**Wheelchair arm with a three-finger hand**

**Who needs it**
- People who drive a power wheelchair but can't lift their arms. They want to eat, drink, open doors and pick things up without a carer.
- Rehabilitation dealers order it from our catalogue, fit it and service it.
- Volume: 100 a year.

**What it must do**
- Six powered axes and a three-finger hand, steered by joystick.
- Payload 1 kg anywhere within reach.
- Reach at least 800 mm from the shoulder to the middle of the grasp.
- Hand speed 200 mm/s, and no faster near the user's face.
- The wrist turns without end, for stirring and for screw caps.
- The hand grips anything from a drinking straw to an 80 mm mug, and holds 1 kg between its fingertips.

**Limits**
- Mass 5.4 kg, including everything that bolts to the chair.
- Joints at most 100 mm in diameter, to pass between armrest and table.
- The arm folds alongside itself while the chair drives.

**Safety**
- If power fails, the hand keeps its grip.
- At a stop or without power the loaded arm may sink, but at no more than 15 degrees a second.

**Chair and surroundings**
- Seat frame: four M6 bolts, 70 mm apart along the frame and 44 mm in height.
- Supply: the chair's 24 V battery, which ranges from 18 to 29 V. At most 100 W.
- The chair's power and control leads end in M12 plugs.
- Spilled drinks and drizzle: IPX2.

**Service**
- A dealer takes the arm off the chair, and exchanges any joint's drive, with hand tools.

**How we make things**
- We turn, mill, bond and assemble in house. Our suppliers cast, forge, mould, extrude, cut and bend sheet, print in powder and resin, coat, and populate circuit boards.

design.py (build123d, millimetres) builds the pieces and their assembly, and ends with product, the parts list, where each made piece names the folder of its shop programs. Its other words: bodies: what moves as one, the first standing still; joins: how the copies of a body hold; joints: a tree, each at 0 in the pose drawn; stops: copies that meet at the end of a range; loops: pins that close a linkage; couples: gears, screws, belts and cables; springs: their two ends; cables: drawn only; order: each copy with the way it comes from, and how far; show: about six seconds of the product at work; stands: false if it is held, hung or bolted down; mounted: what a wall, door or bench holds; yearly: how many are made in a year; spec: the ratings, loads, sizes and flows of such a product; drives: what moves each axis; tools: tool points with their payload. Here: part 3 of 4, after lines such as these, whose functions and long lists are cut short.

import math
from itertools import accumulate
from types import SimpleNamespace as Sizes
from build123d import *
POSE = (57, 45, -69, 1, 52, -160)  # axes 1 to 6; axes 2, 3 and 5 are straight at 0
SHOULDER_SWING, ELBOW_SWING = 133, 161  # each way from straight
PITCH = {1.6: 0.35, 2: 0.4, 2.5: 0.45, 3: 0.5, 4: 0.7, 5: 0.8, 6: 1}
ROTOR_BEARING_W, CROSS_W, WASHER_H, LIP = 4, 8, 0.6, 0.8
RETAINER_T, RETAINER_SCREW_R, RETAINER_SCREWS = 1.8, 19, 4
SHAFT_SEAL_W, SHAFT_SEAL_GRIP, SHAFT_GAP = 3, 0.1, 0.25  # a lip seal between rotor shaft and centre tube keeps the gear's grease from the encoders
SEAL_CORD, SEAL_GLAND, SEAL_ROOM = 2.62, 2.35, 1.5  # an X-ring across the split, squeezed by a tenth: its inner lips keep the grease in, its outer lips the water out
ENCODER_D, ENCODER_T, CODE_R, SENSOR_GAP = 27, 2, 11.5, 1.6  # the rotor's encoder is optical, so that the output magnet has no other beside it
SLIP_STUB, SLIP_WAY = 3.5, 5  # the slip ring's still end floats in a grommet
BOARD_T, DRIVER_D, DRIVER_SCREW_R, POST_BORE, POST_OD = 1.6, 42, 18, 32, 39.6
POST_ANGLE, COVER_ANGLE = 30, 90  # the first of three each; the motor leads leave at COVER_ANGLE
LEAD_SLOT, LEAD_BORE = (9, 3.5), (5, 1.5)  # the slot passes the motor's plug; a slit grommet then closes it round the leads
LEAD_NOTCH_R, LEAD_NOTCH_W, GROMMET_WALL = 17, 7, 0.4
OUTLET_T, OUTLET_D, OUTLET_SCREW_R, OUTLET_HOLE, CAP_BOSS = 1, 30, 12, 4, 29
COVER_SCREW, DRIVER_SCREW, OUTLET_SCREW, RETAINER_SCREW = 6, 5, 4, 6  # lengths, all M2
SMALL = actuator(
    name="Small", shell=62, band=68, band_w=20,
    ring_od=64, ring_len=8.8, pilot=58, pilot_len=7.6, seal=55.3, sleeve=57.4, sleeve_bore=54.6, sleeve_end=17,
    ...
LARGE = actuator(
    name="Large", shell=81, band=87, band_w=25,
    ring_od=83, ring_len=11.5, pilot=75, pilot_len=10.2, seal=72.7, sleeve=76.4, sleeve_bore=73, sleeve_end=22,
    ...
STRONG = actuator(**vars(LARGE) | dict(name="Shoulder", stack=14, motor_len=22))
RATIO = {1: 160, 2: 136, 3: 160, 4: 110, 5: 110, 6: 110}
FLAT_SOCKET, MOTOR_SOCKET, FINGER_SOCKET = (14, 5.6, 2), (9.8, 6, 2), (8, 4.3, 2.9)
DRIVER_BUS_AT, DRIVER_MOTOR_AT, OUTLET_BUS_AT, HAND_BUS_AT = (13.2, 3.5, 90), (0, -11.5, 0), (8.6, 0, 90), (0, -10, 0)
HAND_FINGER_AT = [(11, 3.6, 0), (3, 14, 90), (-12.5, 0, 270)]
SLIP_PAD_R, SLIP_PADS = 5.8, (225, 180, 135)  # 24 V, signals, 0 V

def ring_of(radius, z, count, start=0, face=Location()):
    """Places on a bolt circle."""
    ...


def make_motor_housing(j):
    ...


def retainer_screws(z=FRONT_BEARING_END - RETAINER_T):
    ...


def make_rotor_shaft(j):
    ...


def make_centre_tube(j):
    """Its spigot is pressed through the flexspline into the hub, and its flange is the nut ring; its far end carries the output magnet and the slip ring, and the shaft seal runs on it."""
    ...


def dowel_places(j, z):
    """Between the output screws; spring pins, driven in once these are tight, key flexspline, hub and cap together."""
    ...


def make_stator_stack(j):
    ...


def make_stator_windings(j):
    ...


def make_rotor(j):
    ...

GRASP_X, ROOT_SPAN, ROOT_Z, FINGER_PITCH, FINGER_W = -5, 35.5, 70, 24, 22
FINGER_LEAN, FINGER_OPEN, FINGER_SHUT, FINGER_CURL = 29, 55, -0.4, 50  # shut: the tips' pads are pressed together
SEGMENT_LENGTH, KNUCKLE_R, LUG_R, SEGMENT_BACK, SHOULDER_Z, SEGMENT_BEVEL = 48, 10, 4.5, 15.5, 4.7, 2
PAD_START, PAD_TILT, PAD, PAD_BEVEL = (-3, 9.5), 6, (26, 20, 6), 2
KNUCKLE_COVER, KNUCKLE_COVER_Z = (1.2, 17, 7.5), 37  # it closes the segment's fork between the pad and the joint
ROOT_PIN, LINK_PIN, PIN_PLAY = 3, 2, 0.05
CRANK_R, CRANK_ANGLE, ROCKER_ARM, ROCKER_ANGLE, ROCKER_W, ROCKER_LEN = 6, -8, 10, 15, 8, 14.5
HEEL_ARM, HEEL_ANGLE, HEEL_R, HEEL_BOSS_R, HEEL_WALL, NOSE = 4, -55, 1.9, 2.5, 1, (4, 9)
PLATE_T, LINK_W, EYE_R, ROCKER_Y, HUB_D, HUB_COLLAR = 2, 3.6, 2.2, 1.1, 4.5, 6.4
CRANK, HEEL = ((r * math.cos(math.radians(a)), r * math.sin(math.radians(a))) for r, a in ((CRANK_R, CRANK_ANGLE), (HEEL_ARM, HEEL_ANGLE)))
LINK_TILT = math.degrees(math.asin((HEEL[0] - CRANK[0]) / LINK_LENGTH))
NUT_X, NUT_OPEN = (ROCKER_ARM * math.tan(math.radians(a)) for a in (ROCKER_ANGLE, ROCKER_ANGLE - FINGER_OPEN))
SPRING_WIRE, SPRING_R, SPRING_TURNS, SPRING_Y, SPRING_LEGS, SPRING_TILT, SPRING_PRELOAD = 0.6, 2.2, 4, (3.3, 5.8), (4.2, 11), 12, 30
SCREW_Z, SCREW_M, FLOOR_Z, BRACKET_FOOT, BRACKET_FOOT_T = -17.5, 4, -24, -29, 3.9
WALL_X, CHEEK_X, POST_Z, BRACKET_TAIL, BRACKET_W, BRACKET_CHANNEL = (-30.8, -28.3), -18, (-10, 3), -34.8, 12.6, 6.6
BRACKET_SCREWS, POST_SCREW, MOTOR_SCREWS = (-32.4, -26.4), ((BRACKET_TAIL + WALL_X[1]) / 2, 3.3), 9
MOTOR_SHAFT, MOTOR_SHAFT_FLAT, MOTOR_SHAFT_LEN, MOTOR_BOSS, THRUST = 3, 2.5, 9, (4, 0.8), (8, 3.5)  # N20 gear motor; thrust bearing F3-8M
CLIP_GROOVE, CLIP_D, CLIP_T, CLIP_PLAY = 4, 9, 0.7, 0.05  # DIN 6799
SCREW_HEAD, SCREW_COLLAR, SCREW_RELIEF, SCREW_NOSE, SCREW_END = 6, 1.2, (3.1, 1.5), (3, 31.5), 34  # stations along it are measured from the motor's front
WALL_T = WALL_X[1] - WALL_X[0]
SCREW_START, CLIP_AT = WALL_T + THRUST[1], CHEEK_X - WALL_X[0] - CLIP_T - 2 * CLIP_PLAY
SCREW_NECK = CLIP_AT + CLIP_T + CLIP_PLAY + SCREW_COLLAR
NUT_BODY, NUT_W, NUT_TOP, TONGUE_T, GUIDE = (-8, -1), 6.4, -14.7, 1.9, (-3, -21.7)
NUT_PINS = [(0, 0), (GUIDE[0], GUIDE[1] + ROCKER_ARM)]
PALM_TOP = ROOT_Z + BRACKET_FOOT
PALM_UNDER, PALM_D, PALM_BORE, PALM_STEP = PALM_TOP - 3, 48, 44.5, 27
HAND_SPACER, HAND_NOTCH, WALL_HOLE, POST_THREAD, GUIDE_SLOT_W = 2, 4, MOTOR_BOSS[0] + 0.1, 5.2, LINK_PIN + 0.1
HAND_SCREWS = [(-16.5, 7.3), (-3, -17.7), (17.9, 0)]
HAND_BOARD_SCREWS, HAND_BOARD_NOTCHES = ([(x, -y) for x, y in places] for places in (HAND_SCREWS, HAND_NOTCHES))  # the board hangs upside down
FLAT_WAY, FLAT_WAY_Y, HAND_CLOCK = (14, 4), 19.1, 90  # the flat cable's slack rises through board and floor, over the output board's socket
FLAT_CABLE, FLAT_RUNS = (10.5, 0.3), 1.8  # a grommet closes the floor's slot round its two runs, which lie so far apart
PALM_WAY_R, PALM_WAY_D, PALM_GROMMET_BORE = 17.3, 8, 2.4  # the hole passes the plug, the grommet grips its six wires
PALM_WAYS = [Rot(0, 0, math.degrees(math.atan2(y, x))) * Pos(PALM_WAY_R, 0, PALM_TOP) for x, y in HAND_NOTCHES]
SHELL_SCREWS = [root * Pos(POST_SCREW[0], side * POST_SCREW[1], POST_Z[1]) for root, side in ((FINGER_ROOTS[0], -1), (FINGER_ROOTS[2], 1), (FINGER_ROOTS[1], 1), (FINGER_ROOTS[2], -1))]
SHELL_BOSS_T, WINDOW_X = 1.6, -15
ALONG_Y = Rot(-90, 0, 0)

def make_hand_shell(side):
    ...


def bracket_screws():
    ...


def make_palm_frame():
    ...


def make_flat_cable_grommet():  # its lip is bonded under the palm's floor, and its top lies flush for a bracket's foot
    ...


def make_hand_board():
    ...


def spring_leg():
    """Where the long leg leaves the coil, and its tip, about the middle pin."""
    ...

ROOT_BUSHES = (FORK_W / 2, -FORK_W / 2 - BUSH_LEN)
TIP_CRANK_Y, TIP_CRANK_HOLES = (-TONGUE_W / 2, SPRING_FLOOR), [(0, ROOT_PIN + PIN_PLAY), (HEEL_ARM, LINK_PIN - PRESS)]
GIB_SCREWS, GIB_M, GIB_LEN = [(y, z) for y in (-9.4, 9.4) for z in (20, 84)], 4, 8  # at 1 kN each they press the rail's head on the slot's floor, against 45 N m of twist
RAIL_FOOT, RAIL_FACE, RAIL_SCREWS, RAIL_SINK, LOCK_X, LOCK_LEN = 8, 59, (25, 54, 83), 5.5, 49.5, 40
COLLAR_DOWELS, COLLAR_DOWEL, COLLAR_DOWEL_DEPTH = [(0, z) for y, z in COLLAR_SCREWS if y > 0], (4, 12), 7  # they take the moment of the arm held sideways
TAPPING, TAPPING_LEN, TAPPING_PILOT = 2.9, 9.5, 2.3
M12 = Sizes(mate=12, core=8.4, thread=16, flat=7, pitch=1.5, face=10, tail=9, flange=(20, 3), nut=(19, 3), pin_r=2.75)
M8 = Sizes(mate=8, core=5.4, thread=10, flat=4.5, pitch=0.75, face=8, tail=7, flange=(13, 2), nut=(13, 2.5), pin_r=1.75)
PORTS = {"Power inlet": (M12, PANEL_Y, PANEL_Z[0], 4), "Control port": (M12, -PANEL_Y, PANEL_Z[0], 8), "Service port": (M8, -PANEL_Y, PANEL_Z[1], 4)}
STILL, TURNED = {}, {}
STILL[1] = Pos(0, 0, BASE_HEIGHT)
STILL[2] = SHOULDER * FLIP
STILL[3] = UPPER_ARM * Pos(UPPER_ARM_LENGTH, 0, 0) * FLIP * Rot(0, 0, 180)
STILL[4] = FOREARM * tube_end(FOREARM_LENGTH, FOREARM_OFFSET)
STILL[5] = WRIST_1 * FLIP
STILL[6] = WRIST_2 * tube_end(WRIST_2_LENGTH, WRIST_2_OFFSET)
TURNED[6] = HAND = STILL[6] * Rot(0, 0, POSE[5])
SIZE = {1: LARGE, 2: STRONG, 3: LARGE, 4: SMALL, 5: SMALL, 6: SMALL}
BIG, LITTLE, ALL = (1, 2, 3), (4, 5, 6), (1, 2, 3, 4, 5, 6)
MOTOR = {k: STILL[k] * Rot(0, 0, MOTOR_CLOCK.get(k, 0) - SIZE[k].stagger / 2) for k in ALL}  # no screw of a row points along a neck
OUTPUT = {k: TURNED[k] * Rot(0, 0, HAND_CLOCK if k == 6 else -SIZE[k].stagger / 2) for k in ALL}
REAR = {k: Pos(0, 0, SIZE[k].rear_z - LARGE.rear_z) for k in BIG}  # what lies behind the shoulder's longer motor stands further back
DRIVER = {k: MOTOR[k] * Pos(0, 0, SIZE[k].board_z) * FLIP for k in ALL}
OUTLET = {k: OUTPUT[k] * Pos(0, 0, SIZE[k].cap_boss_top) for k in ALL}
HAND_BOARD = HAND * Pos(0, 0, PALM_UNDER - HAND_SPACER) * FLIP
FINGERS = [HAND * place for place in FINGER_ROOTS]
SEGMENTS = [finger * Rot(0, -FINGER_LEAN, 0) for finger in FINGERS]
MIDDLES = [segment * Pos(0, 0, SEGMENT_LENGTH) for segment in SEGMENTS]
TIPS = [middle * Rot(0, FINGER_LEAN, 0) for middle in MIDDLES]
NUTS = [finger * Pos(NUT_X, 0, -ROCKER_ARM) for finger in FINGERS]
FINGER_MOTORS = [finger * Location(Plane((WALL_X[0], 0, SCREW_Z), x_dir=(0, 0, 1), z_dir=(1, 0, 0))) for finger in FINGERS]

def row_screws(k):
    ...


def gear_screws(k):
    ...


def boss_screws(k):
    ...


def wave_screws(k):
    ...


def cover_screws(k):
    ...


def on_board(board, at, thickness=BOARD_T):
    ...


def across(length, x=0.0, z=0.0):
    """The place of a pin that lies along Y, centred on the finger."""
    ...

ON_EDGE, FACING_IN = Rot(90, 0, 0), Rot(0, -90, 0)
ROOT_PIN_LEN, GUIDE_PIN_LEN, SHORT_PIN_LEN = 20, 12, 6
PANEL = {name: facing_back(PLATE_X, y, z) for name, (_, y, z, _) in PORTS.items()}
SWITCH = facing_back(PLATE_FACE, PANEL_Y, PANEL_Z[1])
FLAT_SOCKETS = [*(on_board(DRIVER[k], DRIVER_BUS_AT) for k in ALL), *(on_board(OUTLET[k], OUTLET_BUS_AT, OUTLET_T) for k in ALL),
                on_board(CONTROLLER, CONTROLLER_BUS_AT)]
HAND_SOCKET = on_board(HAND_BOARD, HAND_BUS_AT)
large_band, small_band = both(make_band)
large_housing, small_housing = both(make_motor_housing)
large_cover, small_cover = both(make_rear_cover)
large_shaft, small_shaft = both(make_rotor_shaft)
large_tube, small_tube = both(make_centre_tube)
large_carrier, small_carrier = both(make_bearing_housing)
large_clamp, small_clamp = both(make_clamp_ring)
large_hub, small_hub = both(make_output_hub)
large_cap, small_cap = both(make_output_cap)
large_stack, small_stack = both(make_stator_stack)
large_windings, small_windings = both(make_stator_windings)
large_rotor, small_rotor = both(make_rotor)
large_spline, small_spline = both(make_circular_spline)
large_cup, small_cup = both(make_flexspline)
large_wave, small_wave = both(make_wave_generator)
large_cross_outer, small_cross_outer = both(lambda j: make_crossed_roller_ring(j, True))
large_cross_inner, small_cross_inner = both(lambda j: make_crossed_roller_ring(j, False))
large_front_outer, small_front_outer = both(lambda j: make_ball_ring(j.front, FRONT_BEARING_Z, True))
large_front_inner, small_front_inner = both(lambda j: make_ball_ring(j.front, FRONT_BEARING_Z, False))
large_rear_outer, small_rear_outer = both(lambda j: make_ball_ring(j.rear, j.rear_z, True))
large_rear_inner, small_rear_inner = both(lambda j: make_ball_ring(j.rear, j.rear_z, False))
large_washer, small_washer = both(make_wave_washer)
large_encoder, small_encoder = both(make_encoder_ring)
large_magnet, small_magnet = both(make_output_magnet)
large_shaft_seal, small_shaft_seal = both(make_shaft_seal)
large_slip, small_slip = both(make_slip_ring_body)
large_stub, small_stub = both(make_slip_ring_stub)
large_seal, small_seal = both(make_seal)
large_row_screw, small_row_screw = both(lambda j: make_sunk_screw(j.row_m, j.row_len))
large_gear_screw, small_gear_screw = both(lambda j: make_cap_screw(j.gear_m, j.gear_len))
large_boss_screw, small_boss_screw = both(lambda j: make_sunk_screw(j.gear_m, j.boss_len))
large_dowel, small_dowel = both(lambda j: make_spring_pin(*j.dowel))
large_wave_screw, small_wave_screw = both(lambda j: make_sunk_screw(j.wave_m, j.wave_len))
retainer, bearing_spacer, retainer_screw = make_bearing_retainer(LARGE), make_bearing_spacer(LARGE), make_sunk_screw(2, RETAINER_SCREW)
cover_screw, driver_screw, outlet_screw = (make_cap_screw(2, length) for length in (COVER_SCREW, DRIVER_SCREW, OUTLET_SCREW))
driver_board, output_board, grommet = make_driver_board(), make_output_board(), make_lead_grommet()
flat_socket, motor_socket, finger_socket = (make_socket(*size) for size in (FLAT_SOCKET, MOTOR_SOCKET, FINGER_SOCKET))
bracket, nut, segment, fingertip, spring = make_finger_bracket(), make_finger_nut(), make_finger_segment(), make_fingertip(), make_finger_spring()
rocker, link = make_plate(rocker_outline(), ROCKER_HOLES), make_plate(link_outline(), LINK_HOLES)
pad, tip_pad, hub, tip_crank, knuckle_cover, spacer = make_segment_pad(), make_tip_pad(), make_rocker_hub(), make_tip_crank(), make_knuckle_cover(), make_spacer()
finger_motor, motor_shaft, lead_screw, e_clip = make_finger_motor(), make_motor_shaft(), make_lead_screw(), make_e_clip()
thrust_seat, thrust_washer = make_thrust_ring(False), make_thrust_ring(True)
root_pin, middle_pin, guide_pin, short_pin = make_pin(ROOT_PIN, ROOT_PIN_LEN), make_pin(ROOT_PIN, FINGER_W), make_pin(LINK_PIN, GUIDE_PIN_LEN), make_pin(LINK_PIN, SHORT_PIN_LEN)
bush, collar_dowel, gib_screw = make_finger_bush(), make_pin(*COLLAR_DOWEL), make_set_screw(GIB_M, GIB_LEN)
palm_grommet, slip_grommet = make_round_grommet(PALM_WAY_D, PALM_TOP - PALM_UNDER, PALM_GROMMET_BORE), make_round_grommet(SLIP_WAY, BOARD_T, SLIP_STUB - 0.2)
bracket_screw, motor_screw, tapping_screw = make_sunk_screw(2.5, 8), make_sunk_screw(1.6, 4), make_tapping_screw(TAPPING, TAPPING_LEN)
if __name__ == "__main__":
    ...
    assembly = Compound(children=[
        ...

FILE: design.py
        *[p * large_row_screw for k in BIG for p in row_screws(k)],  # Large row screw
        *[p * small_row_screw for k in LITTLE for p in row_screws(k)],  # Small row screw
        *[MOTOR[k] * large_band for k in BIG],  # Large band
        *[MOTOR[k] * small_band for k in LITTLE],  # Small band

        *[MOTOR[k] * large_housing for k in (1, 3)],  # Large motor housing
        MOTOR[2] * make_motor_housing(STRONG),  # Shoulder motor housing
        *[MOTOR[k] * large_stack for k in (1, 3)],  # Large stator
        MOTOR[2] * make_stator_stack(STRONG),  # Shoulder stator
        *[MOTOR[k] * large_windings for k in (1, 3)],  # Large windings
        MOTOR[2] * make_stator_windings(STRONG),  # Shoulder windings
        *[MOTOR[k] * large_rotor for k in (1, 3)],  # Large rotor
        MOTOR[2] * make_rotor(STRONG),  # Shoulder rotor
        *[MOTOR[k] * large_shaft for k in (1, 3)],  # Large rotor shaft
        MOTOR[2] * make_rotor_shaft(STRONG),  # Shoulder rotor shaft
        *[MOTOR[k] * large_front_outer for k in BIG],  # Large front bearing outer
        *[MOTOR[k] * large_front_inner for k in BIG],  # Large front bearing inner
        *[MOTOR[k] * retainer for k in BIG],  # Large bearing retainer
        *[MOTOR[k] * p * retainer_screw for k in BIG for p in retainer_screws()],  # Large retainer screw
        *[MOTOR[k] * bearing_spacer for k in BIG],  # Large bearing spacer
        *[MOTOR[k] * REAR[k] * large_rear_outer for k in BIG],  # Large rear bearing outer
        *[MOTOR[k] * REAR[k] * large_rear_inner for k in BIG],  # Large rear bearing inner
        *[MOTOR[k] * REAR[k] * large_washer for k in BIG],  # Large wave washer
        *[MOTOR[k] * REAR[k] * large_cover for k in BIG],  # Large rear cover
        *[MOTOR[k] * REAR[k] * large_encoder for k in BIG],  # Large encoder ring
        *[MOTOR[k] * large_wave for k in (1, 3)],  # Large wave generator
        *[MOTOR[k] * large_spline for k in (1, 3)],  # Large circular spline
        *[OUTPUT[k] * large_cup for k in (1, 3)],  # Large flexspline
        MOTOR[2] * large_wave,  # Shoulder wave generator
        MOTOR[2] * large_spline,  # Shoulder circular spline
        OUTPUT[2] * large_cup,  # Shoulder flexspline
        *[p * large_wave_screw for k in BIG for p in wave_screws(k)],  # Large wave screw
        *[OUTPUT[k] * large_tube for k in (1, 3)],  # Large centre tube
        OUTPUT[2] * make_centre_tube(STRONG),  # Shoulder centre tube
        *[MOTOR[k] * large_carrier for k in BIG],  # Large bearing housing
        *[MOTOR[k] * large_cross_outer for k in BIG],  # Large output bearing outer
        *[OUTPUT[k] * large_cross_inner for k in BIG],  # Large output bearing inner
        *[MOTOR[k] * large_clamp for k in BIG],  # Large clamp ring
        *[p * large_gear_screw for k in BIG for p in gear_screws(k)],  # Large gear screw
        *[MOTOR[k] * large_seal for k in BIG],  # Large seal
        *[OUTPUT[k] * large_hub for k in BIG],  # Large output hub
        *[OUTPUT[k] * p * large_dowel for k in BIG for p in dowel_places(LARGE, LARGE.boss_z + 0.2)],  # Large output dowel
        *[OUTPUT[k] * large_cap for k in BIG],  # Large output cap
        *[p * large_boss_screw for k in BIG for p in boss_screws(k)],  # Large output screw
        *[MOTOR[k] * REAR[k] * large_shaft_seal for k in BIG],  # Large shaft seal
        *[OUTPUT[k] * REAR[k] * large_magnet for k in BIG],  # Large output magnet
        *[OUTPUT[k] * REAR[k] * large_slip for k in BIG],  # Large slip ring body
        *[MOTOR[k] * REAR[k] * large_stub for k in BIG],  # Large slip ring stub

        *[MOTOR[k] * small_housing for k in LITTLE],  # Small motor housing
        *[MOTOR[k] * small_stack for k in LITTLE],  # Small stator
        *[MOTOR[k] * small_windings for k in LITTLE],  # Small windings
        *[MOTOR[k] * small_rotor for k in LITTLE],  # Small rotor
        *[MOTOR[k] * small_shaft for k in LITTLE],  # Small rotor shaft
        *[MOTOR[k] * small_front_outer for k in LITTLE],  # Small front bearing outer
        *[MOTOR[k] * small_front_inner for k in LITTLE],  # Small front bearing inner
        *[MOTOR[k] * small_rear_outer for k in LITTLE],  # Small rear bearing outer
        *[MOTOR[k] * small_rear_inner for k in LITTLE],  # Small rear bearing inner
        *[MOTOR[k] * small_washer for k in LITTLE],  # Small wave washer
        *[MOTOR[k] * small_cover for k in LITTLE],  # Small rear cover
        *[MOTOR[k] * small_encoder for k in LITTLE],  # Small encoder ring
        *[MOTOR[k] * small_wave for k in LITTLE],  # Small wave generator
        *[MOTOR[k] * small_spline for k in LITTLE],  # Small circular spline
        *[OUTPUT[k] * small_cup for k in LITTLE],  # Small flexspline
        *[p * small_wave_screw for k in LITTLE for p in wave_screws(k)],  # Small wave screw
        *[OUTPUT[k] * small_tube for k in LITTLE],  # Small centre tube
        *[MOTOR[k] * small_carrier for k in LITTLE],  # Small bearing housing
        *[MOTOR[k] * small_cross_outer for k in LITTLE],  # Small output bearing outer
        *[OUTPUT[k] * small_cross_inner for k in LITTLE],  # Small output bearing inner
        *[MOTOR[k] * small_clamp for k in LITTLE],  # Small clamp ring
        *[p * small_gear_screw for k in LITTLE for p in gear_screws(k)],  # Small gear screw
        *[MOTOR[k] * small_seal for k in LITTLE],  # Small seal
        *[OUTPUT[k] * small_hub for k in LITTLE],  # Small output hub
        *[OUTPUT[k] * p * small_dowel for k in LITTLE for p in dowel_places(SMALL, SMALL.boss_z + 0.2)],  # Small output dowel
        *[OUTPUT[k] * small_cap for k in LITTLE],  # Small output cap
        *[p * small_boss_screw for k in LITTLE for p in boss_screws(k)],  # Small output screw
        *[MOTOR[k] * small_shaft_seal for k in LITTLE],  # Small shaft seal
        *[OUTPUT[k] * small_magnet for k in LITTLE],  # Small output magnet
        *[OUTPUT[k] * small_slip for k in LITTLE],  # Small slip ring body
        *[MOTOR[k] * small_stub for k in LITTLE],  # Small slip ring stub

        *[p * cover_screw for k in ALL for p in cover_screws(k)],  # Rear cover screw
        *[MOTOR[k] * Pos(0, SIZE[k].lead_r, SIZE[k].cover_face) * grommet for k in ALL],  # Lead grommet
        *[DRIVER[k] * driver_board for k in ALL],  # Driver board
        *[DRIVER[k] * Pos(0, 0, BOARD_T) * slip_grommet for k in ALL],  # Slip ring grommet
        *[DRIVER[k] * p * driver_screw for k in ALL for p in ring_of(DRIVER_SCREW_R, BOARD_T, 3, -POST_ANGLE)],  # Driver screw
        *[on_board(DRIVER[k], DRIVER_MOTOR_AT) * motor_socket for k in ALL],  # Motor socket
        *[OUTLET[k] * output_board for k in ALL],  # Output board
        *[OUTLET[k] * p * outlet_screw for k in ALL for p in ring_of(OUTLET_SCREW_R, OUTLET_T, 2, 90)],  # Output board screw
        *[p * flat_socket for p in FLAT_SOCKETS],  # Flat cable socket

        HAND * make_palm_frame(),  # Palm frame
        *[HAND * p * palm_grommet for p in PALM_WAYS],  # Palm grommet
        HAND * Pos(0, FLAT_WAY_Y, PALM_UNDER) * make_flat_cable_grommet(),  # Flat cable grommet
        HAND * make_hand_shell(1),  # Left hand shell
        HAND * make_hand_shell(-1),  # Right hand shell
        *[HAND * p * Pos(0, 0, SHELL_BOSS_T) * cover_screw for p in SHELL_SCREWS],  # Hand shell screw
        HAND_BOARD * make_hand_board(),  # Hand board
        *[HAND * Pos(x, y, PALM_UNDER - HAND_SPACER) * spacer for x, y in HAND_SCREWS],  # Board spacer
        *[HAND_BOARD * Pos(x, y, BOARD_T) * cover_screw for x, y in HAND_BOARD_SCREWS],  # Hand board screw
        HAND_SOCKET * flat_socket,  # Hand bus socket
        *[on_board(HAND_BOARD, at) * finger_socket for at in HAND_FINGER_AT],  # Finger socket
        *[p * bracket for p in FINGERS],  # Finger bracket
        *[HAND * p * bracket_screw for p in bracket_screws()],  # Bracket screw
        *[p * finger_motor for p in FINGER_MOTORS],  # Finger motor
        *[p * motor_shaft for p in FINGER_MOTORS],  # Motor shaft
        *[p * thrust_seat for p in FINGER_MOTORS],  # Thrust bearing seat
        *[p * thrust_washer for p in FINGER_MOTORS],  # Thrust bearing washer
        *[p * lead_screw for p in FINGER_MOTORS],  # Lead screw
        *[p * Pos(0, 0, CLIP_AT) * e_clip for p in FINGER_MOTORS],  # Lead screw clip
        *[p * Pos(side * MOTOR_SCREWS / 2, 0, WALL_T) * motor_screw for p in FINGER_MOTORS for side in (1, -1)],  # Finger motor screw
        *[p * nut for p in NUTS],  # Finger nut
        *[p * across(SHORT_PIN_LEN) * short_pin for p in NUTS],  # Drive pin
        *[p * across(GUIDE_PIN_LEN, *NUT_PINS[1]) * guide_pin for p in NUTS],  # Guide pin
        *[p * Pos(0, y, 0) * ON_EDGE * Rot(0, 0, ROCKER_ANGLE) * rocker for p in FINGERS for y in (ROCKER_Y + PLATE_T, -ROCKER_Y)],  # Finger rocker
        *[p * ALONG_Y * hub for p in FINGERS],  # Rocker hub
        *[p * across(ROOT_PIN_LEN) * root_pin for p in FINGERS],  # Root pin
        *[p * across(SHORT_PIN_LEN, *CRANK) * short_pin for p in SEGMENTS],  # Crank pin
        *[p * Pos(CRANK[0], PLATE_T / 2, CRANK[1]) * Rot(0, LINK_TILT, 0) * ON_EDGE * link for p in SEGMENTS],  # Finger link
        *[p * segment for p in SEGMENTS],  # Finger segment
        *[p * Pos(PAD_START[0], 0, PAD_START[1]) * Rot(0, PAD_TILT, 0) * Pos(0, 0, PAD[0] / 2 + 0.6) * FACING_IN * pad for p in SEGMENTS],  # Segment pad
        *[p * Pos(-LUG_R, 0, KNUCKLE_COVER_Z) * knuckle_cover for p in SEGMENTS],  # Knuckle cover
        *[p * across(FINGER_W) * middle_pin for p in MIDDLES],  # Middle pin
        *[p * Pos(0, y, 0) * ALONG_Y * bush for p in SEGMENTS for y in ROOT_BUSHES],  # Finger bush
        *[p * spring for p in MIDDLES],  # Finger spring
        *[p * Rot(0, -HEEL_ANGLE, 0) * tip_crank for p in MIDDLES],  # Tip crank
        *[p * Pos(HEEL[0], TIP_CRANK_Y[1] - SHORT_PIN_LEN, HEEL[1]) * ALONG_Y * short_pin for p in MIDDLES],  # Heel pin
        *[p * fingertip for p in TIPS],  # Fingertip
        *[p * tip_pad for p in TIPS],  # Tip pad
    ])


# ---------------------------------------------------------------- the product
GLOSS, SATIN, RED, BLACK_METAL = "#151516 paint", "#1d1d1f plastic", "#b51c18", "black anodised aluminium"
LINKS = ["base", "shoulder", "upper arm", "forearm", "first wrist", "second wrist", "hand"]
AXES = {1: "base turn", 2: "shoulder", 3: "elbow", 4: "forearm roll", 5: "wrist pitch", 6: "hand roll"}
# At 70 % efficiency the motors give 28, 40 and 7.7 N m all day; the drivers limit them to these figures, within the gears' ratings and the sockets' 3.5 A.
# The controller slows all axes together to keep the draw under 3.4 A; with the hand's top speed of 200 mm/s and full load it is 2.5 A at 18 V.
RATINGS = {1: (12, 24, 60), 2: (27, 32, 56), 3: (12, 24, 60), 4: (3.6, 6.8, 90), 5: (3.6, 6.8, 90), 6: (3.6, 6.8, 90)}  # N m rated, N m peak, degrees a second
# The controller also keeps the hand clear of the arm, which narrows the elbow's and the wrist's range in some poses; each range stands for its joint alone
SWING = {2: [-SHOULDER_SWING - POSE[1], SHOULDER_SWING - POSE[1]], 3: [-ELBOW_SWING - POSE[2], ELBOW_SWING - POSE[2]]}
DIGITS = (1, 2, 3)
SHOULDER_OWN = ("motor housing", "rotor shaft", "centre tube", "stator", "windings", "rotor", "circular spline", "flexspline", "wave generator")


def point(frame, x=0.0, y=0.0, z=0.0):
    return [round(v, 4) for v in (frame * Pos(x, y, z)).position]


def way(frame, x=0.0, y=0.0, z=0.0):
    return [round(v, 6) for v in ((frame * Pos(x, y, z)).position - frame.position).normalized()]


def copies(name, count, group=1):
    """The names of the copies in one group of count."""
    return [f"{name}-{(group - 1) * count + i + 1}" for i in range(count)]


def sharing(k, name):
    """The axes that have the same piece as axis k."""
    return LITTLE if k in LITTLE else [a for a in BIG if name not in SHOULDER_OWN or SIZE[a] is SIZE[k]]


def of(k, *names, count=1):
    """The copies of these pieces in the actuator of axis k."""
    return [copy for name in names for axes in [sharing(k, name)] for copy in copies(f"{SIZE[axes[0]].name} {name}", count, axes.index(k) + 1)]


def gear(k, name):
    return of(k, name)[0]


def ring(k, output):
    """The ring that takes one half of the actuator of axis k."""
    axes = BIG if k in BIG else LITTLE
    rings = [(a, False) for a in axes if a != 1] + [(a, True) for a in axes if a != 6]
    return f"{SIZE[axes[0]].name} connecting ring-{rings.index((k, output)) + 1}" if (k, output) in rings else "Palm frame-1" if output else "Base collar-1"


def row(k, output):
    return of(k, "row screw", count=2 * SIZE[k].row_n)[output * SIZE[k].row_n:][:SIZE[k].row_n]


def dowels(k):
    return of(k, "output dowel", count=len(SIZE[k].dowel_at))


def nut_travel(opening):
    """How far a nut moves to open its finger by so many degrees."""
    return round(NUT_X - ROCKER_ARM * math.tan(math.radians(ROCKER_ANGLE - opening)), 2)


def made(name, material, finish, **more):
    return {name: {"folder": name.lower().replace(" ", "_"), "material": material, "finish": finish, **more}}


def bought(name, sold_as, grams=None, finish=None, material=None, **more):
    return {name: {"bought": sold_as, **{key: value for key, value in dict(grams=grams, finish=finish, material=material).items() if value}, **more}}


def thread(d, start, end, male=False, pitch=None):
    return {"male": male, "d": d, "pitch": pitch or PITCH[d], "from": list(start), "to": list(end)}


def dowel(name, d, length, coated=False):
    return bought(name, f"hardened dowel pin {d} m6 x {length}, stainless steel, ISO 8734{', coated with hard carbon' * coated}", round(0.0061 * d * d * length, 2),
                  "dark grey steel" if coated else "ground steel", "hardened steel")


def spring_pin(name, d, length):
    return bought(name, f"slotted spring pin ISO 8752 {d} x {length}, heavy duty", round(0.0037 * d * d * length, 2), "oiled spring steel", "spring steel", flexible=True)


def gear_set(name, size, ratio, mean, peak, grams):
    sold_as = f"strain wave gear set, short cup, size {size}, {ratio}:1, largest mean torque {mean} N m, repeated peak {peak} N m"
    return {key: value for part, g in zip(("circular spline", "flexspline", "wave generator"), grams) for key, value in bought(f"{name} {part}", sold_as, g, "steel", "steel").items()}


def motor_pieces(j, torque, amps, grams):
    """The motor, and the pieces whose length follows it."""
    n, sold_as = j.name, f"frameless torque motor {j.motor_od} x {j.stack}, bore {j.motor_bore}, {torque} N m at {amps} A"
    pieces = made(f"{n} motor housing", "aluminium 6061-T6", "aluminium") | made(f"{n} rotor shaft", "aluminium 7075-T6", "aluminium") | made(f"{n} centre tube", "stainless steel 303", "stainless steel")
    for name, g, finish in zip(("stator", "windings", "rotor"), grams, ("dark grey steel", "copper", "nickel")):
        pieces |= bought(f"{n} {name}", sold_as, g, finish, "copper" if name == "windings" else "steel")
    return pieces


def actuator_pieces(j, cross_grams, bearings, slip_ring):
    n = j.name
    pieces = made(f"{n} band", "PA12", f"{RED} paint", flexible=True) | spring_pin(f"{n} output dowel", *j.dowel)
    for name in ("connecting ring", "rear cover", "bearing housing"):
        pieces |= made(f"{n} {name}", "aluminium 6061-T6", "aluminium")
    for name in ("clamp ring", "output hub"):
        pieces |= made(f"{n} {name}", "aluminium 7075-T6", "aluminium")
    pieces |= made(f"{n} output cap", "aluminium 7075-T6" if j is LARGE else "aluminium 6061-T6", "aluminium")
    for side, g in zip(("outer", "inner"), cross_grams):
        pieces |= bought(f"{n} output bearing {side}", f"crossed roller bearing {j.cross[0]}x{j.cross[1]}x{CROSS_W}", g, "steel", "steel")
    if j.retained:
        pieces |= made(f"{n} bearing retainer", "aluminium 7075-T6", "aluminium") | made(f"{n} bearing spacer", "aluminium 7075-T6", "aluminium") | bought(f"{n} retainer screw", f"ISO10642 M2x{RETAINER_SCREW}")
    for end, size, seals, (number, grams) in zip(("front", "rear"), (j.front, j.rear), ("2RS C3", "ZZ"), bearings):  # the front bearing's seals shut the gear's grease off from the motor; both its rings are pressed
        for side, g in zip(("outer", "inner"), grams):
            pieces |= bought(f"{n} {end} bearing {side}", f"thin ball bearing {number} {seals}, {size[0]}x{size[1]}x{ROTOR_BEARING_W}", g, "steel", "steel")
    return (pieces
            | bought(f"{n} wave washer", f"wave washer for a {j.rear[1]} mm bearing bore, 1.2 mm free, 15 N", None, "steel", "spring steel", flexible=True)
            | bought(f"{n} encoder ring", f"reflective code disc {ENCODER_D}x{j.rear[0]} on a hub, 900 lines and index at radius {CODE_R}", 2, "aluminium", "aluminium 6061-T6")
            | bought(f"{n} output magnet", f"diametral ring magnet {j.magnet[0]}x{j.tube}x{j.magnet[1]}, N35", 1.9 if j is SMALL else 4.4, "nickel", "steel")
            | bought(f"{n} shaft seal", f"lip seal without spring G {j.shaft_seal[0]}x{j.shaft_seal[1]}x{SHAFT_SEAL_W}, NBR", round(0.04 * j.shaft_seal[1], 1), "green rubber", "rubber NBR")
            | bought(f"{n} slip ring body", slip_ring, j.slip[0] / 4, "black plastic", "ABS") | bought(f"{n} slip ring stub", slip_ring, 0.5, "brass", "brass")
            | bought(f"{n} seal", f"X-ring seal {j.seal}x{SEAL_CORD}, NBR 70", round(0.022 * j.seal, 1), "black rubber", "rubber NBR") | bought(f"{n} row screw", f"ISO10642 M{j.row_m}x{j.row_len}")
            | bought(f"{n} gear screw", f"ISO4762 M{j.gear_m}x{j.gear_len}") | bought(f"{n} output screw", f"ISO10642 M{j.gear_m}x{j.boss_len}")
            | bought(f"{n} wave screw", f"ISO10642 M{j.wave_m}x{j.wave_len}"))


def port(name, sold_as, grams):
    size = PORTS[name][0]
    return bought(name, sold_as, grams, "nickel", "brass", threads=[thread(size.thread, (0, 0, 0), (0, 0, size.face), True, size.pitch)])


def port_nut(name, size, grams):
    return bought(name, f"connector lock nut M{size.thread}x{size.pitch}", grams, "nickel", "brass", threads=[thread(size.thread, (0, 0, 0), (0, 0, size.nut[1]), False, size.pitch)])


FINGER_MOTOR, ROCKER_SWITCH = "high-power N20 gear motor 100:1, 12 V, 330 rpm, 0.127 N m and 0.75 A at stall, with encoder", "rocker switch 21x15, 28 V 10 A"
THRUST_BEARING = f"thrust ball bearing F3-8M, {MOTOR_SHAFT}x{THRUST[0]}x{THRUST[1]}, 590 N static"
PIECES = (

    made("Chair support", "aluminium 6061-T6", BLACK_METAL) | made("Rail", "aluminium 6061-T6", BLACK_METAL) | made("Back plate", "aluminium 6061-T6", BLACK_METAL)
    | made("Base collar", "aluminium 6061-T6", "aluminium") | made("Base cover", "PA12", SATIN)
    | made("Shoulder shell", "aluminium A356", GLOSS) | made("Upper arm shell", "aluminium A356", GLOSS) | made("Forearm shell", "aluminium A356", GLOSS)
    | made("First wrist shell", "PA12", GLOSS) | made("Second wrist shell", "PA12", GLOSS)
    | made("Controller board", "FR4", "green plastic") | made("Driver board", "FR4", "green plastic") | made("Output board", "FR4", "green plastic") | made("Hand board", "FR4", "green plastic")
    | made("Palm frame", "aluminium 6061-T6", "aluminium") | made("Left hand shell", "PA12", SATIN) | made("Right hand shell", "PA12", SATIN)
    | made("Finger bracket", "aluminium 7075-T6", BLACK_METAL) | made("Finger bush", "phosphor bronze", "bronze") | made("Rocker hub", "phosphor bronze", "bronze") | made("Tip crank", "phosphor bronze", "bronze")
    | made("Finger nut", "phosphor bronze", "bronze", threads=[thread(SCREW_M, *((x, 0, SCREW_Z + ROCKER_ARM) for x in NUT_BODY))])
    | made("Lead screw", "stainless steel 303", "stainless steel", threads=[thread(SCREW_M, (0, 0, SCREW_NECK + SCREW_RELIEF[1]), (0, 0, SCREW_NOSE[1]), True)])
    | made("Finger rocker", "stainless steel 304", "stainless steel") | made("Finger link", "stainless steel 304", "stainless steel")
    | made("Finger spring", "stainless spring steel 301", "stainless steel", flexible=True)
    | made("Finger segment", "PA12", SATIN) | made("Knuckle cover", "PA12", SATIN) | made("Fingertip", "PA12", f"{RED} plastic") | made("Segment pad", "rubber NBR", f"{RED} rubber") | made("Tip pad", "rubber NBR", f"{RED} rubber")
    | actuator_pieces(LARGE, (29, 21), (("6705", (4.5, 2.6)), ("6704", (3.7, 2.2))), "capsule slip ring 8x16, 12 ways of 1.5 A")
    | actuator_pieces(SMALL, (24, 16), (("6704", (3.7, 2.2)), ("6702", (2.1, 1.3))), "capsule slip ring 6x15, 12 ways of 1 A")
    | motor_pieces(LARGE, 0.25, 3.4, (39.6, 43, 32.5)) | motor_pieces(STRONG, 0.42, 4.4, (69.3, 43, 48.8)) | motor_pieces(SMALL, 0.1, 2.7, (29.5, 30, 22.4))
    | gear_set("Large", 17, RATIO[1], 27, 37, (48, 17, 28)) | gear_set("Shoulder", 17, RATIO[2], 27, 37, (48, 17, 28)) | gear_set("Small", 14, RATIO[4], 7.7, 19, (31, 12, 19))
    | bought("Rear cover screw", f"ISO4762 M2x{COVER_SCREW}") | bought("Driver screw", f"ISO4762 M2x{DRIVER_SCREW}") | bought("Output board screw", f"ISO4762 M2x{OUTLET_SCREW}")
    | bought("Lead grommet", f"slit oval grommet for a slot of {LEAD_SLOT[0]}x{LEAD_SLOT[1]}", 0.1, "black rubber", "silicone")
    | bought("Slip ring grommet", f"grommet for a hole of {SLIP_WAY}, bore {SLIP_STUB - 0.2}", 0.04, "black rubber", "silicone")
    | bought("Flat cable socket", "flat cable socket FH12-20S-0.5SH, bottom contacts, 20 ways of 0.5 A", 0.3, "beige plastic", "PA6")
    | bought("Hand bus socket", "flat cable socket FH12A-20S-0.5SH, top contacts, 20 ways of 0.5 A", 0.3, "beige plastic", "PA6")
    | bought("Flat cable grommet", f"oval blind grommet for a slot of {FLAT_WAY[0]}x{FLAT_WAY[1]}, slit for two flat cables", 0.2, "black rubber", "silicone")
    | bought("Motor socket", "Pico-Lock socket 504050-0391, 3 ways of 3.5 A", 0.3, "black plastic", "PA6") | bought("Finger socket", "JST SH socket SM06B, 6 ways of 1 A", 0.2, "beige plastic", "PA6")
    | bought("Power socket", "Pico-Lock socket, 4 ways of 3.5 A", 0.3, "black plastic", "PA6") | bought("Control socket", "Pico-Lock socket, 8 ways of 3 A", 0.5, "black plastic", "PA6")
    | bought("Service socket", "JST GH socket SM04B, 4 ways of 1 A", 0.2, "beige plastic", "PA6")
    | port("Power inlet", "M12 panel connector, T-coded, 4 poles, 63 V 12 A", 20) | port("Control port", "M12 panel connector, A-coded, 8 poles, 30 V 2 A", 20)
    | port("Service port", "M8 panel connector, 4 poles, 30 V 3 A", 5.8) | port_nut("Port nut", M12, 2.8) | port_nut("Service port nut", M8, 1.4)
    | bought("Switch housing", ROCKER_SWITCH, 3.5, "black plastic", "PA6") | bought("Switch rocker", ROCKER_SWITCH, 0.8, "black plastic", "PA6")
    | bought("Rail screw", "ISO4762 M5x20") | bought("Lock screw", f"ISO4762 M6x{LOCK_LEN}") | bought("Gib screw", f"ISO4026 M{GIB_M}x{GIB_LEN}") | bought("Collar screw", "ISO4762 M4x16")
    | bought("Base cover screw", f"TAPPING {TAPPING}x{TAPPING_LEN}") | bought("Controller screw", f"TAPPING {TAPPING}x{TAPPING_LEN}")
    | bought("Hand shell screw", f"ISO4762 M2x{COVER_SCREW}") | bought("Hand board screw", f"ISO4762 M2x{COVER_SCREW}") | bought("Bracket screw", "ISO10642 M2.5x8")
    | bought("Board spacer", f"nylon spacer 2.2x4x{HAND_SPACER}", 0.02, "white plastic", "PA6")
    | bought("Finger motor screw", "countersunk socket screw M1.6x4", 0.08, "stainless steel", "stainless steel 304", threads=[thread(1.6, (0, 0, -1), (0, 0, -4), True)])
    | bought("Finger motor", FINGER_MOTOR, 11, "steel", "steel", threads=[thread(1.6, (x, 0, 0), (x, 0, -2.2)) for x in (MOTOR_SCREWS / 2, -MOTOR_SCREWS / 2)])
    | bought("Motor shaft", FINGER_MOTOR, 0.7, "steel", "steel") | bought("Lead screw clip", f"DIN6799 {CLIP_GROOVE}")
    | bought("Thrust bearing seat", THRUST_BEARING, 0.6, "steel", "steel") | bought("Thrust bearing washer", THRUST_BEARING, 0.3, "steel", "steel")
    | bought("Palm grommet", f"slit grommet for a hole of {PALM_WAY_D}, bore {PALM_GROMMET_BORE}", 0.2, "black rubber", "silicone") | dowel("Collar dowel", *COLLAR_DOWEL)
    | dowel("Root pin", ROOT_PIN, ROOT_PIN_LEN) | dowel("Middle pin", ROOT_PIN, FINGER_W, coated=True) | dowel("Guide pin", LINK_PIN, GUIDE_PIN_LEN)
    | dowel("Drive pin", LINK_PIN, SHORT_PIN_LEN) | dowel("Crank pin", LINK_PIN, SHORT_PIN_LEN) | dowel("Heel pin", LINK_PIN, SHORT_PIN_LEN, coated=True))

SHELLS = {k: f"{LINKS[k].capitalize()} shell-1" for k in range(1, 6)}
BODIES = {name: [] for name in LINKS}
JOINS, JOINTS, COUPLES, DRIVES, LOOPS, SPRINGS, STOPS = [], [], [], [], [], [], []

for k in ALL:
    j, axis, rotor = SIZE[k], {"at": point(STILL[k]), "axis": way(STILL[k], z=1)}, f"{AXES[k]} rotor"
    BODIES[LINKS[k - 1]] += [
        *of(k, "motor housing", "stator", "windings", "front bearing outer", "rear bearing outer", "wave washer", "rear cover", "bearing housing", "output bearing outer", "clamp ring", "seal", "slip ring stub", "band"),
        gear(k, "circular spline"), *of(k, "gear screw", count=j.gear_n), *copies("Rear cover screw", 3, k), *copies("Driver screw", 3, k),
        f"Lead grommet-{k}", f"Slip ring grommet-{k}", f"Driver board-{k}", f"Motor socket-{k}", f"Flat cable socket-{k}", ring(k, False), *row(k, False)]
    BODIES[LINKS[k]] += [
        *of(k, "centre tube", "output bearing inner", "output hub", "output cap", "output magnet", "slip ring body"), gear(k, "flexspline"), *of(k, "output screw", count=6),
        *dowels(k), f"Output board-{k}", *copies("Output board screw", 2, k), f"Flat cable socket-{6 + k}", ring(k, True), *row(k, True)]
    BODIES[rotor] = [*of(k, "rotor shaft", "rotor", "front bearing inner", "rear bearing inner", "encoder ring", "shaft seal"), gear(k, "wave generator"), *of(k, "wave screw", count=3)]
    if j.retained:
        BODIES[LINKS[k - 1]] += [*of(k, "bearing retainer"), *of(k, "retainer screw", count=RETAINER_SCREWS)]
        BODIES[rotor] += of(k, "bearing spacer")
    JOINS += [[*of(k, a, b), how] for a, b, how in (
        ("stator", "motor housing", "glue"), ("rotor", "rotor shaft", "glue"), ("encoder ring", "rotor shaft", "glue"), ("output magnet", "centre tube", "glue"), ("slip ring body", "centre tube", "glue"),
        ("front bearing inner", "rotor shaft", "press"), ("rear bearing inner", "rotor shaft", "press"), ("front bearing outer", "motor housing", "press"), ("shaft seal", "rotor shaft", "press"),
        ("output bearing outer", "bearing housing", "press"), ("output bearing inner", "output hub", "press"), ("centre tube", "output hub", "press"), ("centre tube", "flexspline", "press"))]
    JOINS += [[*of(k, "band"), ring(k, False), "clamp"], [f"Motor socket-{k}", f"Driver board-{k}", "solder"],
              [f"Flat cable socket-{k}", f"Driver board-{k}", "solder"], [f"Flat cable socket-{6 + k}", f"Output board-{k}", "solder"]]
    JOINS += [[pin, *of(k, "output hub"), "press"] for pin in dowels(k)]
    JOINTS += [{"name": AXES[k], "type": "hinge", "on": LINKS[k - 1], "moves": LINKS[k], **axis, **({"range": SWING[k]} if k in SWING else {})},
               {"name": rotor, "type": "hinge", "on": LINKS[k - 1], "moves": rotor, **axis}]
    COUPLES += [{"follows": rotor, "drive": AXES[k], "ratio": -RATIO[k], "between": [gear(k, "wave generator"), gear(k, "flexspline")], "unit": True}]
    DRIVES += [{"joint": AXES[k], "by": of(k, "stator", "rotor"), "rated": RATINGS[k][0], "peak": RATINGS[k][1], "speed": RATINGS[k][2], "brake": False}]

for k, shell in SHELLS.items():
    BODIES[LINKS[k]] += [shell]
    JOINS += [[ring(k, True), shell, "glue"], [ring(k + 1, False), shell, "glue"]]

BODIES["hand"] += ["Left hand shell-1", "Right hand shell-1", *copies("Hand shell screw", 4), "Hand board-1", "Hand bus socket-1", "Flat cable grommet-1", *copies("Bracket screw", 6), *copies("Finger motor screw", 6),
                   *(copy for name in ("Palm grommet", "Board spacer", "Hand board screw", "Finger socket", "Finger bracket", "Finger motor", "Thrust bearing seat", "Root pin") for copy in copies(name, 3))]
BODIES["switch"] = ["Switch rocker-1"]
JOINS += [["Hand bus socket-1", "Hand board-1", "solder"], ["Flat cable grommet-1", "Palm frame-1", "glue"], ["Flat cable socket-13", "Controller board-1", "solder"], ["Switch housing-1", "Back plate-1", "snap"],
          *([f"{name} socket-1", "Controller board-1", "solder"] for name in ("Power", "Control", "Service")), *([pin, "Back plate-1", "press"] for pin in copies("Collar dowel", 2))]
JOINTS += [{"name": "switch", "type": "hinge", "on": "base", "moves": "switch", "at": point(SWITCH, z=1), "axis": way(SWITCH, y=-1), "range": [0, 20], "holds_by": ["Switch rocker-1", "Switch housing-1"]}]

# Each finger turns as a whole with its rockers until its pad meets the work; then the segment stays behind and the link curls the tip against the spring.
for n, finger, segment_at, middle in zip(DIGITS, FINGERS, SEGMENTS, MIDDLES):
    pin, bushes = way(finger, y=1), copies("Finger bush", 2, n)
    BODIES |= {f"screw {n}": [f"Lead screw-{n}", f"Motor shaft-{n}", f"Thrust bearing washer-{n}", f"Lead screw clip-{n}"], f"nut {n}": [f"Finger nut-{n}", f"Drive pin-{n}", f"Guide pin-{n}"],
               f"rocker {n}": [*copies("Finger rocker", 2, n), f"Rocker hub-{n}", f"Crank pin-{n}"], f"link {n}": [f"Finger link-{n}"],
               f"segment {n}": [f"Finger segment-{n}", f"Segment pad-{n}", f"Knuckle cover-{n}", f"Middle pin-{n}", f"Finger spring-{n}", *bushes],
               f"tip {n}": [f"Fingertip-{n}", f"Tip pad-{n}", f"Tip crank-{n}", f"Heel pin-{n}"]}
    JOINS += [[f"Finger socket-{n}", "Hand board-1", "solder"], [f"Drive pin-{n}", f"Finger nut-{n}", "press"], [f"Guide pin-{n}", f"Finger nut-{n}", "press"],
              *([f"{name}-{n}", plate, "press"] for name in ("Rocker hub", "Crank pin") for plate in copies("Finger rocker", 2, n)),
              [f"Root pin-{n}", f"Finger bracket-{n}", "press"], *([name, f"Finger segment-{n}", "press"] for name in (f"Middle pin-{n}", *bushes)),
              [f"Tip crank-{n}", f"Fingertip-{n}", "glue"], [f"Heel pin-{n}", f"Tip crank-{n}", "press"], [f"Tip pad-{n}", f"Fingertip-{n}", "glue"],
              *([f"{name}-{n}", f"Finger segment-{n}", "glue"] for name in ("Segment pad", "Knuckle cover"))]
    JOINTS += [{"name": f"finger {n}", "type": "slide", "on": "hand", "moves": f"nut {n}", "at": point(finger, NUT_X, 0, SCREW_Z), "axis": way(finger, x=-1), "range": [nut_travel(FINGER_SHUT), nut_travel(FINGER_OPEN)]},
               {"name": f"screw {n}", "type": "hinge", "on": "hand", "moves": f"screw {n}", "at": point(finger, WALL_X[0], 0, SCREW_Z), "axis": way(finger, x=1)},
               {"name": f"knuckle {n}", "type": "hinge", "on": "hand", "moves": f"rocker {n}", "at": point(finger), "axis": pin},
               {"name": f"wrap {n}", "type": "hinge", "on": f"rocker {n}", "moves": f"segment {n}", "at": point(finger), "axis": pin},
               {"name": f"curl {n}", "type": "hinge", "on": f"segment {n}", "moves": f"tip {n}", "at": point(middle), "axis": way(finger, y=-1), "range": [0, FINGER_CURL], "after": {f"finger {n}": nut_travel(25)}},
               {"name": f"link {n}", "type": "hinge", "on": f"rocker {n}", "moves": f"link {n}", "at": point(segment_at, CRANK[0], 0, CRANK[1]), "axis": pin}]
    LOOPS += [{"between": [f"link {n}", f"tip {n}"], "at": point(middle, HEEL[0], 0, HEEL[1]), "axis": pin},
              {"between": [f"rocker {n}", f"nut {n}"], "type": "slot", "at": point(finger, NUT_X, 0, -ROCKER_ARM), "axis": pin, "along": way(finger, NUT_X, 0, -ROCKER_ARM)}]
    COUPLES += [{"follows": f"screw {n}", "drive": f"finger {n}", "ratio": 360 / PITCH[SCREW_M], "between": [f"Lead screw-{n}", f"Finger nut-{n}"]}]
    SPRINGS += [{"copy": f"Finger spring-{n}", "from": [f"segment {n}", point(middle, spring_leg()[1][0], SPRING_Y[1], spring_leg()[1][1])], "to": [f"tip {n}", point(middle, SPRING_R, SPRING_Y[0], SPRING_LEGS[0])]}]
    STOPS += [{"joint": f"curl {n}", "at": at, "between": [f"Fingertip-{n}", f"Finger segment-{n}"]} for at in (0, FINGER_CURL)]
    DRIVES += [{"joint": f"finger {n}", "by": [f"Finger motor-{n}", f"Motor shaft-{n}"], "rated": 55, "peak": 120, "speed": 3.8}]  # at the nut, after friction, from a quarter and half of stall: 8 and 18 N at a tip


def put(names, frame, travel=40, **direction):
    return {"put": [names] if isinstance(names, str) else names, "from": way(frame, **direction), "travel": travel}


def group(name, first, *steps):
    return {"group": name, "steps": [{"put": [first] if isinstance(first, str) else first}, *steps]}


def actuator_steps(k):
    j = SIZE[k]

    def front(names):
        return put(names, MOTOR[k], 70, z=1)

    def rear(names):
        return put(names, MOTOR[k], 70, z=-1)

    retainer = [rear(of(k, "bearing retainer")), rear(of(k, "retainer screw", count=RETAINER_SCREWS))] if j.retained else []
    spacer = [front(of(k, "bearing spacer"))] if j.retained else []
    return [
        group(f"rotor {k}", of(k, "rotor shaft"), rear(of(k, "rotor")), rear(of(k, "rear bearing outer", "rear bearing inner"))),
        group(f"gear {k}", of(k, "bearing housing"), front(of(k, "output bearing outer", "output bearing inner")), front(of(k, "clamp ring")), front(of(k, "output hub")),
              rear(of(k, "flexspline")), rear(of(k, "centre tube")), rear(gear(k, "circular spline"))),  # the splines are meshed before the wave generator spreads them
        group(f"driver {k}", f"Driver board-{k}", rear([f"Motor socket-{k}", f"Flat cable socket-{k}"]), rear(f"Slip ring grommet-{k}")),
        group(f"outlet {k}", f"Output board-{k}", front(f"Flat cable socket-{6 + k}")),
        group(f"actuator {k}", of(k, "motor housing"), rear(of(k, "front bearing outer", "front bearing inner")), *retainer, rear(of(k, "stator", "windings")), rear(f"@rotor {k}"), rear(of(k, "wave washer")), rear(of(k, "rear cover")),
              rear(f"Lead grommet-{k}"), rear(copies("Rear cover screw", 3, k)), rear(of(k, "encoder ring")), *spacer, front(gear(k, "wave generator")), front(of(k, "wave screw", count=3)),
              front(f"@gear {k}"), front(of(k, "gear screw", count=j.gear_n)), front(of(k, "seal")), front(of(k, "output cap")), front(of(k, "output screw", count=6)), front(dowels(k)),
              rear(of(k, "shaft seal")),  # over a thimble on the tube's end
              rear(of(k, "output magnet")), rear(of(k, "slip ring body", "slip ring stub")), rear(f"@driver {k}"), rear(copies("Driver screw", 3, k)),
              front(f"@outlet {k}"), front(copies("Output board screw", 2, k)))]


def finger_steps(n):
    finger, plates, bushes = FINGERS[n - 1], copies("Finger rocker", 2, n), copies("Finger bush", 2, n)
    onto_shaft = [[(MOTOR_SHAFT_LEN - WALL_T + 0.15) * v for v in way(finger, x=1)], [40 * v for v in way(finger, z=1)]]
    return [
        group(f"nut {n}", f"Finger nut-{n}", put(f"Drive pin-{n}", finger, y=1)),
        group(f"rocker {n}", plates[1], put([f"Rocker hub-{n}", f"Crank pin-{n}"], finger, y=1)),
        group(f"linkage {n}", f"Fingertip-{n}", put(f"Tip pad-{n}", finger, x=-1), put(f"Tip crank-{n}", finger, y=1), put(f"Finger link-{n}", SEGMENTS[n - 1], z=-1), put(f"Heel pin-{n}", finger, y=1),
              put(f"@rocker {n}", finger, y=-1), put(plates[0], finger, y=1), put(f"Finger spring-{n}", finger, y=1)),
        group(f"segment {n}", f"Finger segment-{n}", put(bushes[0], finger, y=1), put(bushes[1], finger, y=-1)),
        group(f"finger {n}", f"Finger bracket-{n}", put([f"Finger motor-{n}", f"Motor shaft-{n}"], finger, 50, x=-1), put(copies("Finger motor screw", 2, n), finger, x=1),
              {"put": [f"Thrust bearing seat-{n}", f"Thrust bearing washer-{n}"], "path": onto_shaft}, put(f"Lead screw-{n}", finger, x=1), put(f"Lead screw clip-{n}", finger, z=1),
              put(f"@nut {n}", finger, x=1), put(f"Guide pin-{n}", finger, y=1), put(f"@linkage {n}", finger, x=-NUT_X, z=ROCKER_ARM), put(f"@segment {n}", SEGMENTS[n - 1], x=1),
              put(f"Middle pin-{n}", finger, y=1), put(f"Root pin-{n}", finger, y=-1), put(f"Knuckle cover-{n}", SEGMENTS[n - 1], x=-1), put(f"Segment pad-{n}", SEGMENTS[n - 1], x=-1))]


def joint_steps(k):
    """The actuator goes into the link before it, the next link onto the actuator, each with its flat cable plugged in first and its row of screws after."""
    screws = [put(name, place, 20, z=1) for name, place in zip(row(k, False) + row(k, True), row_screws(k))]
    link = [group(LINKS[k], SHELLS[k], put(ring(k, True), STILL[k], z=-1), put(ring(k + 1, False), STILL[k + 1], z=1))] if k in SHELLS else []
    return [*actuator_steps(k), *link, put(f"@actuator {k}", STILL[k], 80, z=1), *screws[:SIZE[k].row_n], put(f"@{LINKS[k]}", STILL[k], 60, z=1), *screws[SIZE[k].row_n:]]


FLOOR = Location()
ORDER = [
    {"put": ["Chair support-1"]}, put("Rail-1", FLOOR, x=-1), put(copies("Rail screw", 3), FLOOR, x=-1),
    group("panel", "Back plate-1", put(copies("Collar dowel", 2), FLOOR, x=-1), put([f"{name}-1" for name in PORTS], FLOOR, x=-1), put([*copies("Port nut", 2), "Service port nut-1"], FLOOR, x=1), put(["Switch housing-1", "Switch rocker-1"], FLOOR, x=1)),
    group("controller", "Controller board-1", put(["Power socket-1", "Control socket-1", "Service socket-1", "Flat cable socket-13"], FLOOR, x=1)),
    group("base", "Base cover-1", put("@controller", FLOOR, 80, x=1), put(copies("Controller screw", 4), FLOOR, 80, x=1), put("Base collar-1", FLOOR, 60, z=1), put("@panel", FLOOR, x=1),
          put(copies("Collar screw", 4), FLOOR, x=1), put(copies("Base cover screw", 4), FLOOR, x=1)),
    put("@base", FLOOR, 120, z=1), put("Lock screw-1", FLOOR, 50, z=1), put(copies("Gib screw", 4), FLOOR, x=1),
    *(step for n in DIGITS for step in finger_steps(n)),
    group("hand board", "Hand board-1", put([*copies("Finger socket", 3), "Hand bus socket-1"], HAND, z=-1)),
    group("hand", "Palm frame-1", put(copies("Palm grommet", 3), HAND, z=1), put("Flat cable grommet-1", HAND, 50, z=-1),
          *(step for n in DIGITS for step in (put(f"@finger {n}", FINGERS[n - 1], 70, x=1), *(put(name, HAND, 50, z=-1) for name in copies("Bracket screw", 2, n)))),
          put(copies("Board spacer", 3), HAND, 50, z=-1), put("@hand board", HAND, 50, z=-1), put(copies("Hand board screw", 3), HAND, 50, z=-1)),
    *(step for k in ALL for step in joint_steps(k)),
    # the hand's flat cable is drawn up into its loop before the shell closes
    put("Left hand shell-1", HAND, 50, y=1), put("Right hand shell-1", HAND, 50, y=-1),
    *({"put": [name], "path": [[10 * v for v in way(HAND, z=1)], [40 * v for v in way(HAND, y=place.position.Y)]]} for name, place in zip(copies("Hand shell screw", 4), SHELL_SCREWS)),
    *({"put": of(k, "band"), "in_place": "opened"} for k in ALL)]


def via(frame, at, heading):
    return [point(frame, *at), way(frame, *heading)]


def cable(body, d, finish, *stations):
    return {"d": d, "finish": finish, "through": [[body, *station] for station in stations]}


def plugged(socket, size, x=0.0):
    """The end of a lead in the mouth of a socket."""
    return via(socket, (x, 0, size[2] / 2), (0, 1, 0))


def flat_cable(body, start, end, *between):
    return cable(body, FLAT_CABLE[1], "white plastic", via(start, (0, 0, 1), (0, -1, 0)), via(start, (0, -3.5, 1), (0, -1, 0)), via(start, (0, -5.5, 3), (0, 0, 1)), *between,
                 via(end, (0, -5.5, 3), (0, 0, -1)), via(end, (0, -3.5, 1), (0, 1, 0)), plugged(end, FLAT_SOCKET))


def fold(frame, near, far, z, rise):
    """The slack for plugging in with the joint drawn apart: out to far, back to near and out again, each run one rise higher."""
    out = math.copysign(1, far - near)
    stations = [(near, 0, out), (far, 0, out), (far + out * rise / 2, 0.5, 0), (far, 1, -out), (near, 1, -out), (near - out * rise / 2, 1.5, 0), (near, 2, out), (far, 2, out)]
    return [via(frame, (x, 0, z + level * rise), (heading, 0, 1 - abs(heading))) for x, level, heading in stations]


def slip_leads(body, board, thickness, start):
    """Three bundles from one side of a slip ring, arched onto the pads of a board."""
    leads, r = [], 1
    arch = (SLIP_PAD_R - r) / 2
    for angle, colour in zip(SLIP_PADS, ("red", "white", "black")):
        spoke = board * Rot(0, 0, angle)
        leads += [cable(body, 0.7, f"{colour} plastic", via(spoke, (r, 0, start), (0, 0, 1)), via(spoke, (r, 0, thickness + 0.8), (0, 0, 1)),
                        via(spoke, (r + arch, 0, thickness + 0.8 + arch), (1, 0, 0)), via(spoke, (SLIP_PAD_R, 0, thickness + 0.8), (0, 0, -1)), via(spoke, (SLIP_PAD_R, 0, thickness), (0, 0, -1)))]
    return leads


def motor_leads(k):
    """Their loop over the board is the slack for plugging in."""
    j, socket, edge = SIZE[k], on_board(DRIVER[k], DRIVER_MOTOR_AT), max(SIZE[k].lead_r, LEAD_NOTCH_R + 1.6)
    loop = [((-edge, -2.1), (0, 1)), ((-22.6, 3.5), (0, 1)), ((-19.8, 6.3), (1, 0)), ((-17, 3.6), (0, -1)), ((-14.2, 1), (1, 0))]
    return [cable(LINKS[k - 1], 1, f"{colour} plastic", via(MOTOR[k], (x, j.lead_r, j.windings_z - j.motor_len), (0, 0, -1)), via(MOTOR[k], (x, j.lead_r, j.cover_face), (0, 0, -1)),
                  *(via(DRIVER[k], (x, y, BOARD_T + z), (0, *heading)) for (y, z), heading in loop), plugged(socket, MOTOR_SOCKET, x))
            for x, colour in ((-1.5, "red"), (0, "yellow"), (1.5, "blue"))]


def finger_lead(n):
    hole, socket = HAND * PALM_WAYS[n - 1], on_board(HAND_BOARD, HAND_FINGER_AT[n - 1])
    return cable("hand", 0.8, "grey plastic", via(FINGER_MOTORS[n - 1], (-6, 0, -26.5), (-1, 0, 0)), via(hole, (0.5, 0, 0.5), (0, 0, -1)),
                 via(hole, (0.5, 0, PALM_UNDER - PALM_TOP - HAND_SPACER - 1), (0, 0, -1)), via(socket, (0, -3.3, FINGER_SOCKET[2] / 2), (0, 1, 0)), plugged(socket, FINGER_SOCKET))


def hand_cable():
    """Both sockets face +Y; the slack stands in a loop beside and over a finger's motor."""
    up, down = FLAT_WAY_Y + FLAT_RUNS / 2, FLAT_WAY_Y - FLAT_RUNS / 2
    loop = [((17.2, 30), (1, 0)), ((up, 33), (0, 1)), ((up, 50), (0, 1)), ((17.5, 66), (0, 1)), ((15, 69), (-1, 0)), ((12.5, 66), (0, -1)), ((down, 56), (0, -1)), ((down, 36), (0, -1)), ((15.6, 33.4), (-1, 0))]
    return cable("hand", FLAT_CABLE[1], "white plastic", via(FLAT_SOCKETS[11], (0, 0, 1), (0, -1, 0)), *(via(HAND, (0, *at), (0, *heading)) for at, heading in loop), plugged(HAND_SOCKET, FLAT_SOCKET))


def panel_lead(start, y, socket, size, d, colour, x=0.0):
    """It hangs in a loop at y, so that the back plate can be laid aside with the plug in."""
    loop = (via(FLOOR, (12, y, 30), (0, 0, -1)), via(FLOOR, (6, y, 24), INWARD), via(FLOOR, (0, y, 30), (0, 0, 1)))
    return cable("base", d, f"{colour} plastic", start, *loop, via(socket, (x, -10.5, 8.5), (0, 0, -1)), via(socket, (x, -3, size[2] / 2), (0, 1, 0)), plugged(socket, size, x))


def solder_cup(name, angle):
    size = PORTS[name][0]
    return via(PANEL[name] * Rot(0, 0, angle), (size.pin_r, 0, -size.tail - 3), (0, 0, -1))


# Supply rails:
#   24 V (18 to 29 V, 3.4 A) from the chair's battery: power inlet, rocker switch, then a 4 A fuse, a surge diode and the reverse guard on the controller board.
#   24 V bus, behind the controller's power switch, which starts softly and trips for good at 3.8 A, under the 4 A of cables and slip rings: 8 of the 20 ways of each flat cable, 0 V on 9, RS-485 on 2, stop on 1.
#   All flat cables have their contacts on opposite faces and join way 1 to way 1 (in the hand, to way 20 of a mirrored socket); one that is turned over makes no contact.
#   The stop button has two contacts: one opens the power switch, the other lets the stop line rise. Each driver then brakes its motor to rest within its torque limit, fed by that motor if the bus is down;
#   0.26 s later a timer beside the processor blocks the bridge and drops the relay.
#   3.3 V, 0.3 A on the controller and on each driver board, and 12 V, 2 A and 3.3 V on the hand board, each from its own converter.
# Loads:
#   Motors of axes 1 to 6: the three-phase bridge (8 A peak) on the joint's driver board, by three leads to its motor socket. There are no fans.
#   There are no friction brakes. A relay (5 A) on each driver board joins the motor's phases through 0.33 ohm each unless its coil is held: stopped or without supply, the loaded arm sinks at about 11 degrees a second.
#   Closed at the hand's top speed and full reach, it would take 2 A, or 27 N m at the shoulder. At each start the driver times the rotor's run-down with the relay dropped and held, and refuses to run on a bad contact.
#   The fingers' screws lock themselves.
#   Rotor and output encoders and the thermistor: chips on the driver board, over the code disc and the output magnet.
#   The bus crosses each joint by its slip ring, from the driver board to the output board: 24 V on 4 ways, 0 V on 5, signals on 3.
#   Finger motors and their encoders: three bridges (3.7 A peak) on the hand board, by one six-wire lead each.
#   Joystick (CAN) and stop button: control port, to the control socket. Service port (USB): to the service socket.
# Flat cables are drawn as lines, and leads of several wires as one
OUTWARD, INWARD = (1, 0, 0), (-1, 0, 0)
